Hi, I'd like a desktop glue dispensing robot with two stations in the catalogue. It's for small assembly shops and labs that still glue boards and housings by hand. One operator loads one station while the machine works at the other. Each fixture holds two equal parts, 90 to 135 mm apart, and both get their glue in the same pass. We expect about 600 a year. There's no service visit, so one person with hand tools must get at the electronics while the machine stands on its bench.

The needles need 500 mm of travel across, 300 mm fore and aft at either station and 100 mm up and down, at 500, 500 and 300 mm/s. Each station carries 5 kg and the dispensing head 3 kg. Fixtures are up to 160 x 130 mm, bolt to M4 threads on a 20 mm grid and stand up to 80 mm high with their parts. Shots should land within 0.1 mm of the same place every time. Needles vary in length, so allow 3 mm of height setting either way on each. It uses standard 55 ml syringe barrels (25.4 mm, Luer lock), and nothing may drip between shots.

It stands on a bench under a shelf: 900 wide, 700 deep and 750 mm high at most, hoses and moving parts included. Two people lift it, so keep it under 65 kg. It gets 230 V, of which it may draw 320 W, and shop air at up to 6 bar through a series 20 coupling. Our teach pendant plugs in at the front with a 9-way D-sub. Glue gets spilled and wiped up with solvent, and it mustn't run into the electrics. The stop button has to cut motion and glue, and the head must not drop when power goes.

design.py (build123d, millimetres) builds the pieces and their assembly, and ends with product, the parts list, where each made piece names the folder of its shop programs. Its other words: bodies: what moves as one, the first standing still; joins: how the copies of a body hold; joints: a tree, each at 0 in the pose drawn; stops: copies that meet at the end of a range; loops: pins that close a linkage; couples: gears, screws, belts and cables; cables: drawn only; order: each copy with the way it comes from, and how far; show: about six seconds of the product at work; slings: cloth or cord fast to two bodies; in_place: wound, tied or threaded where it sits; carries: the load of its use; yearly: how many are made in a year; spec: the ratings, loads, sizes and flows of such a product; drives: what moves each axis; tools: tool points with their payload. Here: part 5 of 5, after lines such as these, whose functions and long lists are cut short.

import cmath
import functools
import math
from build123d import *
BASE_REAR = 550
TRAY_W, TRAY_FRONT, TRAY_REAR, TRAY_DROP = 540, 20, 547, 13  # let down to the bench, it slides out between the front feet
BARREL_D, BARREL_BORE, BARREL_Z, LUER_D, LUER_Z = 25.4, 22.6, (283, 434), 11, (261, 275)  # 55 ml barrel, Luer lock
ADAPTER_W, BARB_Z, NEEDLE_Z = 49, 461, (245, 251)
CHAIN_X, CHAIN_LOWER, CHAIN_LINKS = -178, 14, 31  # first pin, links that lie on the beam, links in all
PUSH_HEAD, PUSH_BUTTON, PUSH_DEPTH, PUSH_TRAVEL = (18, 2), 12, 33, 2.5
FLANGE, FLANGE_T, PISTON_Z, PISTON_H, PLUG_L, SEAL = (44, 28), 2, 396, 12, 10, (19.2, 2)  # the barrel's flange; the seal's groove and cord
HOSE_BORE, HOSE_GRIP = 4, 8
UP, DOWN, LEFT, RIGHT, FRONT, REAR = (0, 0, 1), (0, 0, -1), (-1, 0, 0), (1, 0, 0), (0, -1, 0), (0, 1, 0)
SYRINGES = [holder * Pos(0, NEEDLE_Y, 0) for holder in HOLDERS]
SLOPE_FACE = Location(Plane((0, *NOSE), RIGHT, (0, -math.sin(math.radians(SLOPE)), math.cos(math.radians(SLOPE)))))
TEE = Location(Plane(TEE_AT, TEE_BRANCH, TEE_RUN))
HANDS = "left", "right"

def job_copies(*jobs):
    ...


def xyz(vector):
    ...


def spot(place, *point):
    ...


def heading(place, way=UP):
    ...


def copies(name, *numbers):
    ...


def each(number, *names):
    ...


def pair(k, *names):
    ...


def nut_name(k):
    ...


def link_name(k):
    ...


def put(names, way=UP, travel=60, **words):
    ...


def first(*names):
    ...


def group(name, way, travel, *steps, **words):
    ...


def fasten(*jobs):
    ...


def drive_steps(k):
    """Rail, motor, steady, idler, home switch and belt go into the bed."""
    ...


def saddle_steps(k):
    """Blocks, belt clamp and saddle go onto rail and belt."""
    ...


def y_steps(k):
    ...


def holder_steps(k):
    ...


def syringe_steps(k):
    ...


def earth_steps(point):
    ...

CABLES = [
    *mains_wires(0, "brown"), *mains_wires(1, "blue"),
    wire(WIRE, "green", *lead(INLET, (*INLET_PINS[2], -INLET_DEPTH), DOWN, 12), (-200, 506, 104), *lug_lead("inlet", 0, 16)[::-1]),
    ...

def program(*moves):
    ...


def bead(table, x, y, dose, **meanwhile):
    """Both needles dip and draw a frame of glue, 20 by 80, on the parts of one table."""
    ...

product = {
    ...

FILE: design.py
    # Supply rails and what hangs on them
    # Mains, 230 V, 2.5 A at most: inlet with 3.15 A slow fuse, two-pole rocker, filter, supply; brown and blue wires, 1 mm2.
    # Earth, green, 1.5 mm2: from the inlet to a stud of its own on the rear panel; from the panel's second stud to the tray's stud, which feeds filter and supply, and to the stud through deck and left side member, which feeds the console.
    # 24 V, 14.6 A, from the supply, red and black, 1.5 mm2: the drive relay, and the controller's supply plug, 0.8 A behind a 2 A fuse, for logic, fan, relay coil and brake.
    # 24 V behind the relay, about 7 A, by the terminal block: four microstep drivers (2.8 A a phase) and the controller's drive supply plug, 0.13 A behind a 1 A fuse, for the valve.
    # 5 V 0.3 A and 3.3 V 0.1 A, made on the controller: step and direction buffer, home switches, pendant port, microcontroller.
    # Motors Y1, Y2, X and Z: a driver each, black four-core cables; X by the left column and the beam, Z on through the chain. They run open loop, without encoders.
    # Home switches Y1, Y2, X and Z: the controller's home inputs, black three-core leads; Z through the chain. Z brake: brake output, a twin lead through the chain. Valve: valve output, a twin lead by the left column.
    # Stop button: one opening contact feeds the brake and, through a diode, the relay coil, so the brake bites before the relay cuts drivers and valve; the other goes to the stop input. Four buttons, fan and pendant socket: their plugs on the controller.
    # Each pin-out on the controller has a plug of its own: supplies VH 2, coils XH 2, home switches XH 3, drivers XH 4, pendant XH 5, buttons PH 2, fan PH 3, stop PH 4.
    # Air, 0.5 to 7 bar: inlet, regulator with gauge, valve, outlet, hose through the chain, tee, pistons. At rest the valve lays the syringes to the venturi, whose needle valve sets the suck-back.
    # Motors, brake, home switches and valve are plugged at their own end too; the chain's wires are tied to a comb at each of its ends. Behind the moving end's tie the Z home lead turns back, and hangs in a loop in front of the chain.
    "cables": CABLES,
    # Each belt's ends are laid in the clamp before the keeper is screwed on, the spindle's nuts are bonded with the holders in place, and the hoses are pushed on; the steps put all these in whole
    "order": [
        first(*copies("Cross member", 1, 2, 3)), put("Left side member-1", LEFT), put("Right side member-1", RIGHT), *fasten("frame", "column dowels"),
        *[step for k, hand in enumerate(HANDS) for step in group(f"{hand} sill", DOWN, 30, first(f"Floor sill-{k + 1}"), put(job_copies("sill nuts")[4 * k:4 * k + 4], UP, 20))], *fasten("sills"),
        put([name for n in range(1, 5) for name in each(n, "Foot stud", "Foot")], DOWN, 30), put("Deck-1", UP, 120), *fasten("skirts"), *earth_steps("side"),
        *y_steps(0), *y_steps(1),
        *group("gantry", LEFT, 30, first("Beam-1"), *fasten("beam dowels"), *drive_steps(2), *saddle_steps(2), *fasten("Z dowels"), put("Motor lid-1", REAR), *fasten("motor lid"),
               put("Left column-1", LEFT), fasten("beam")[0]), fasten("columns")[0],
        put("Right column-1", RIGHT), fasten("beam")[1], fasten("columns")[1], *fasten("X jack"),
        put(each(1, "Left column cap", "Right column cap")), *fasten("column caps"), put(pair(0, "Cover block"), FRONT), put("X cover-1", FRONT), *fasten("X cover"),
        put(["Fixed chain end-1", *map(link_name, range(CHAIN_LINKS)), "Moving chain end-1"]), *fasten("fixed chain end"),
        *group("Z bed", FRONT, 200, first("Z bed-1"), *drive_steps(3), put("Motor housing-1", REAR, 120), *fasten("housing"), put("Cable bush-6", LEFT, 20), put("Housing lid-1", REAR), *fasten("housing lid")), *fasten("Z bed", "moving chain end"),
        {"put": pair(0, "Cable tie"), "in_place": "threaded"},
        *saddle_steps(3), put("Z end block-1", UP), put("Z end block-2", DOWN), *fasten("Z ends", "Z jack"), put("Z cover-1", FRONT), *fasten("Z cover"),
        *group("tray", DOWN, 80, first("Floor tray-1"), put(job_copies("standoffs", "unit nuts"), DOWN, 20), put(each(1, "Power supply", "Terminal cover")), *fasten("supply"),
               put([name for n in range(1, 5) for name in each(n, "Stepper driver", "Driver plugs")]), put(each(1, "Mains filter", "Filter terminals", "Drive relay", "Relay terminals", "Terminal block", "Controller board")), *fasten("units", "board"),
               *earth_steps("tray"), path=[[0, 0, -TRAY_DROP], [0, -BASE_REAR, 0]]), *fasten("tray"),
        *group("console", FRONT, 120, first("Console-1"), put("Console gasket-1", UP, 20), *earth_steps("console"),
               put([name for n in range(1, 5) for name in each(n, "Button body", "Button")], heading(SLOPE_FACE)), put(copies("Button nut", 1, 2, 3, 4), heading(SLOPE_FACE, DOWN), 40),
               put(each(1, "Stop body", "Stop head"), heading(SLOPE_FACE)), put("Stop nut-1", heading(SLOPE_FACE, DOWN), 40), put("Stop contacts-1", heading(SLOPE_FACE, DOWN), 30),
               put(each(1, "Rocker housing", "Rocker"), FRONT), put("Pendant socket-1", FRONT), put(pair(0, "Jack post"), FRONT, 20),
               put("Left console cap-1", LEFT), put("Right console cap-1", RIGHT), *fasten("console", "console foot")), *fasten("console caps"),
        *group("rear panel", REAR, 60, first("Rear panel-1"), put("Mains inlet-1", REAR), put(each(1, "Fan frame", "Fan rotor"), FRONT), put(job_copies("fan nuts")[:2], DOWN, 20), put(job_copies("fan nuts")[2:], UP, 20), *fasten("fan"),
               *earth_steps("inlet"), *earth_steps("panel")), *fasten("rear panel"),
        *group("air box", LEFT, 60, first("Air box-1"), *fasten("air box nuts"), put(job_copies("valve studs"), RIGHT, 30), put("Cable bush-5", LEFT, 20),
               put(each(1, "Gauge case", "Gauge dial", "Gauge pointer", "Gauge window"), FRONT), put("Gauge nut-1", REAR, 90),
               put(each(1, "Regulator", "Regulator knob"), REAR, 120), put("Regulator nut-1", FRONT), put("Needle valve-1", REAR, 120), put("Needle valve nut-1", FRONT), put("Needle valve knob-1", FRONT),
               put(each(1, "Venturi", "Inlet branch"), path=[[0, 0, 20], [0, 60, 0]]), put("Inlet nut-1", DOWN), put("Inlet seal-1", DOWN), put(each(1, "Silencer", "Coupler plug"), DOWN),
               put(each(1, "Bulkhead union", "Bulkhead collar"), path=[[0, 0, -30], [0, 60, 0]]), put("Bulkhead nut-1"),
               put(each(1, "Solenoid valve", "Valve plug"), LEFT), *fasten("valve")), *fasten("air box"), put("Air box lid-1", REAR, 100), *fasten("air box lid"),
        put("Tool plate-1", FRONT), *fasten("tool plate M5", "tool plate M4"),
        *group("twin bracket", FRONT, 60, first("Crossbar-1"), put("Mini rail-1", FRONT), *fasten("mini rail"), put("Mini guide block-1", LEFT), put("Mini guide block-2", RIGHT),
               *group("spindle", FRONT, 40, first("Spacing spindle-1"), put("Holder block-1", LEFT), put("Holder block-2", RIGHT), put(nut_name(0), LEFT, 30), put(nut_name(1), RIGHT, 30), *fasten("left post", "right post")),
               put("Spindle bearer-1", LEFT), put("Spindle bearer-2", RIGHT), *fasten("bearers", "spindle"), *holder_steps(0), *holder_steps(1)), *fasten("crossbar"),
        *syringe_steps(0), *syringe_steps(1), put("Hose tee-1"), {"put": ["Left hose-1", "Right hose-1"], "in_place": "threaded"}, put(["Pendant plug-1", *pair(0, "Plug screw")], FRONT),
    ],
    "show": program((0.2, {"start left": PUSH_TRAVEL}), (0.6, {"X": 90, "Y1": 50, "Y2": -113, "start left": 0}), *bead("Y1", 90, 50, 0, Y2=-25),
                    (0.9, {"X": 340, "Y1": -35}), *bead("Y2", 340, -25, 4, Y1=180), (0.6, {"Y1": 0, "Y2": -113, "Z": 0})),
    "slings": [["Right hose-1", "left syringe", "right syringe"]],  # a soft hose with slack, which never comes taut
    "carries": [{"on": ["Table-1"], "newtons": 50}, {"on": ["Table-2"], "newtons": 50}, {"on": ["Crossbar-1"], "newtons": 30}],
    "spec": {"grams": 56000, "volts": 230, "watts": 320,
             "flows": [{"of": of, "bar": 6, "in": xyz(start), "out": xyz(spot(place, 0, 0, end)), "bore": bore} for place in SYRINGES
                       for of, start, end, bore in (("air", spot(TEE, HOSE_GRIP / 2, 0, 0), BARREL_Z[1] - PLUG_L - 5, 2), ("glue", spot(place, 0, 0, BARREL_Z[0] + 20), NEEDLE_Z[0] + 1, 0.8))]},
}
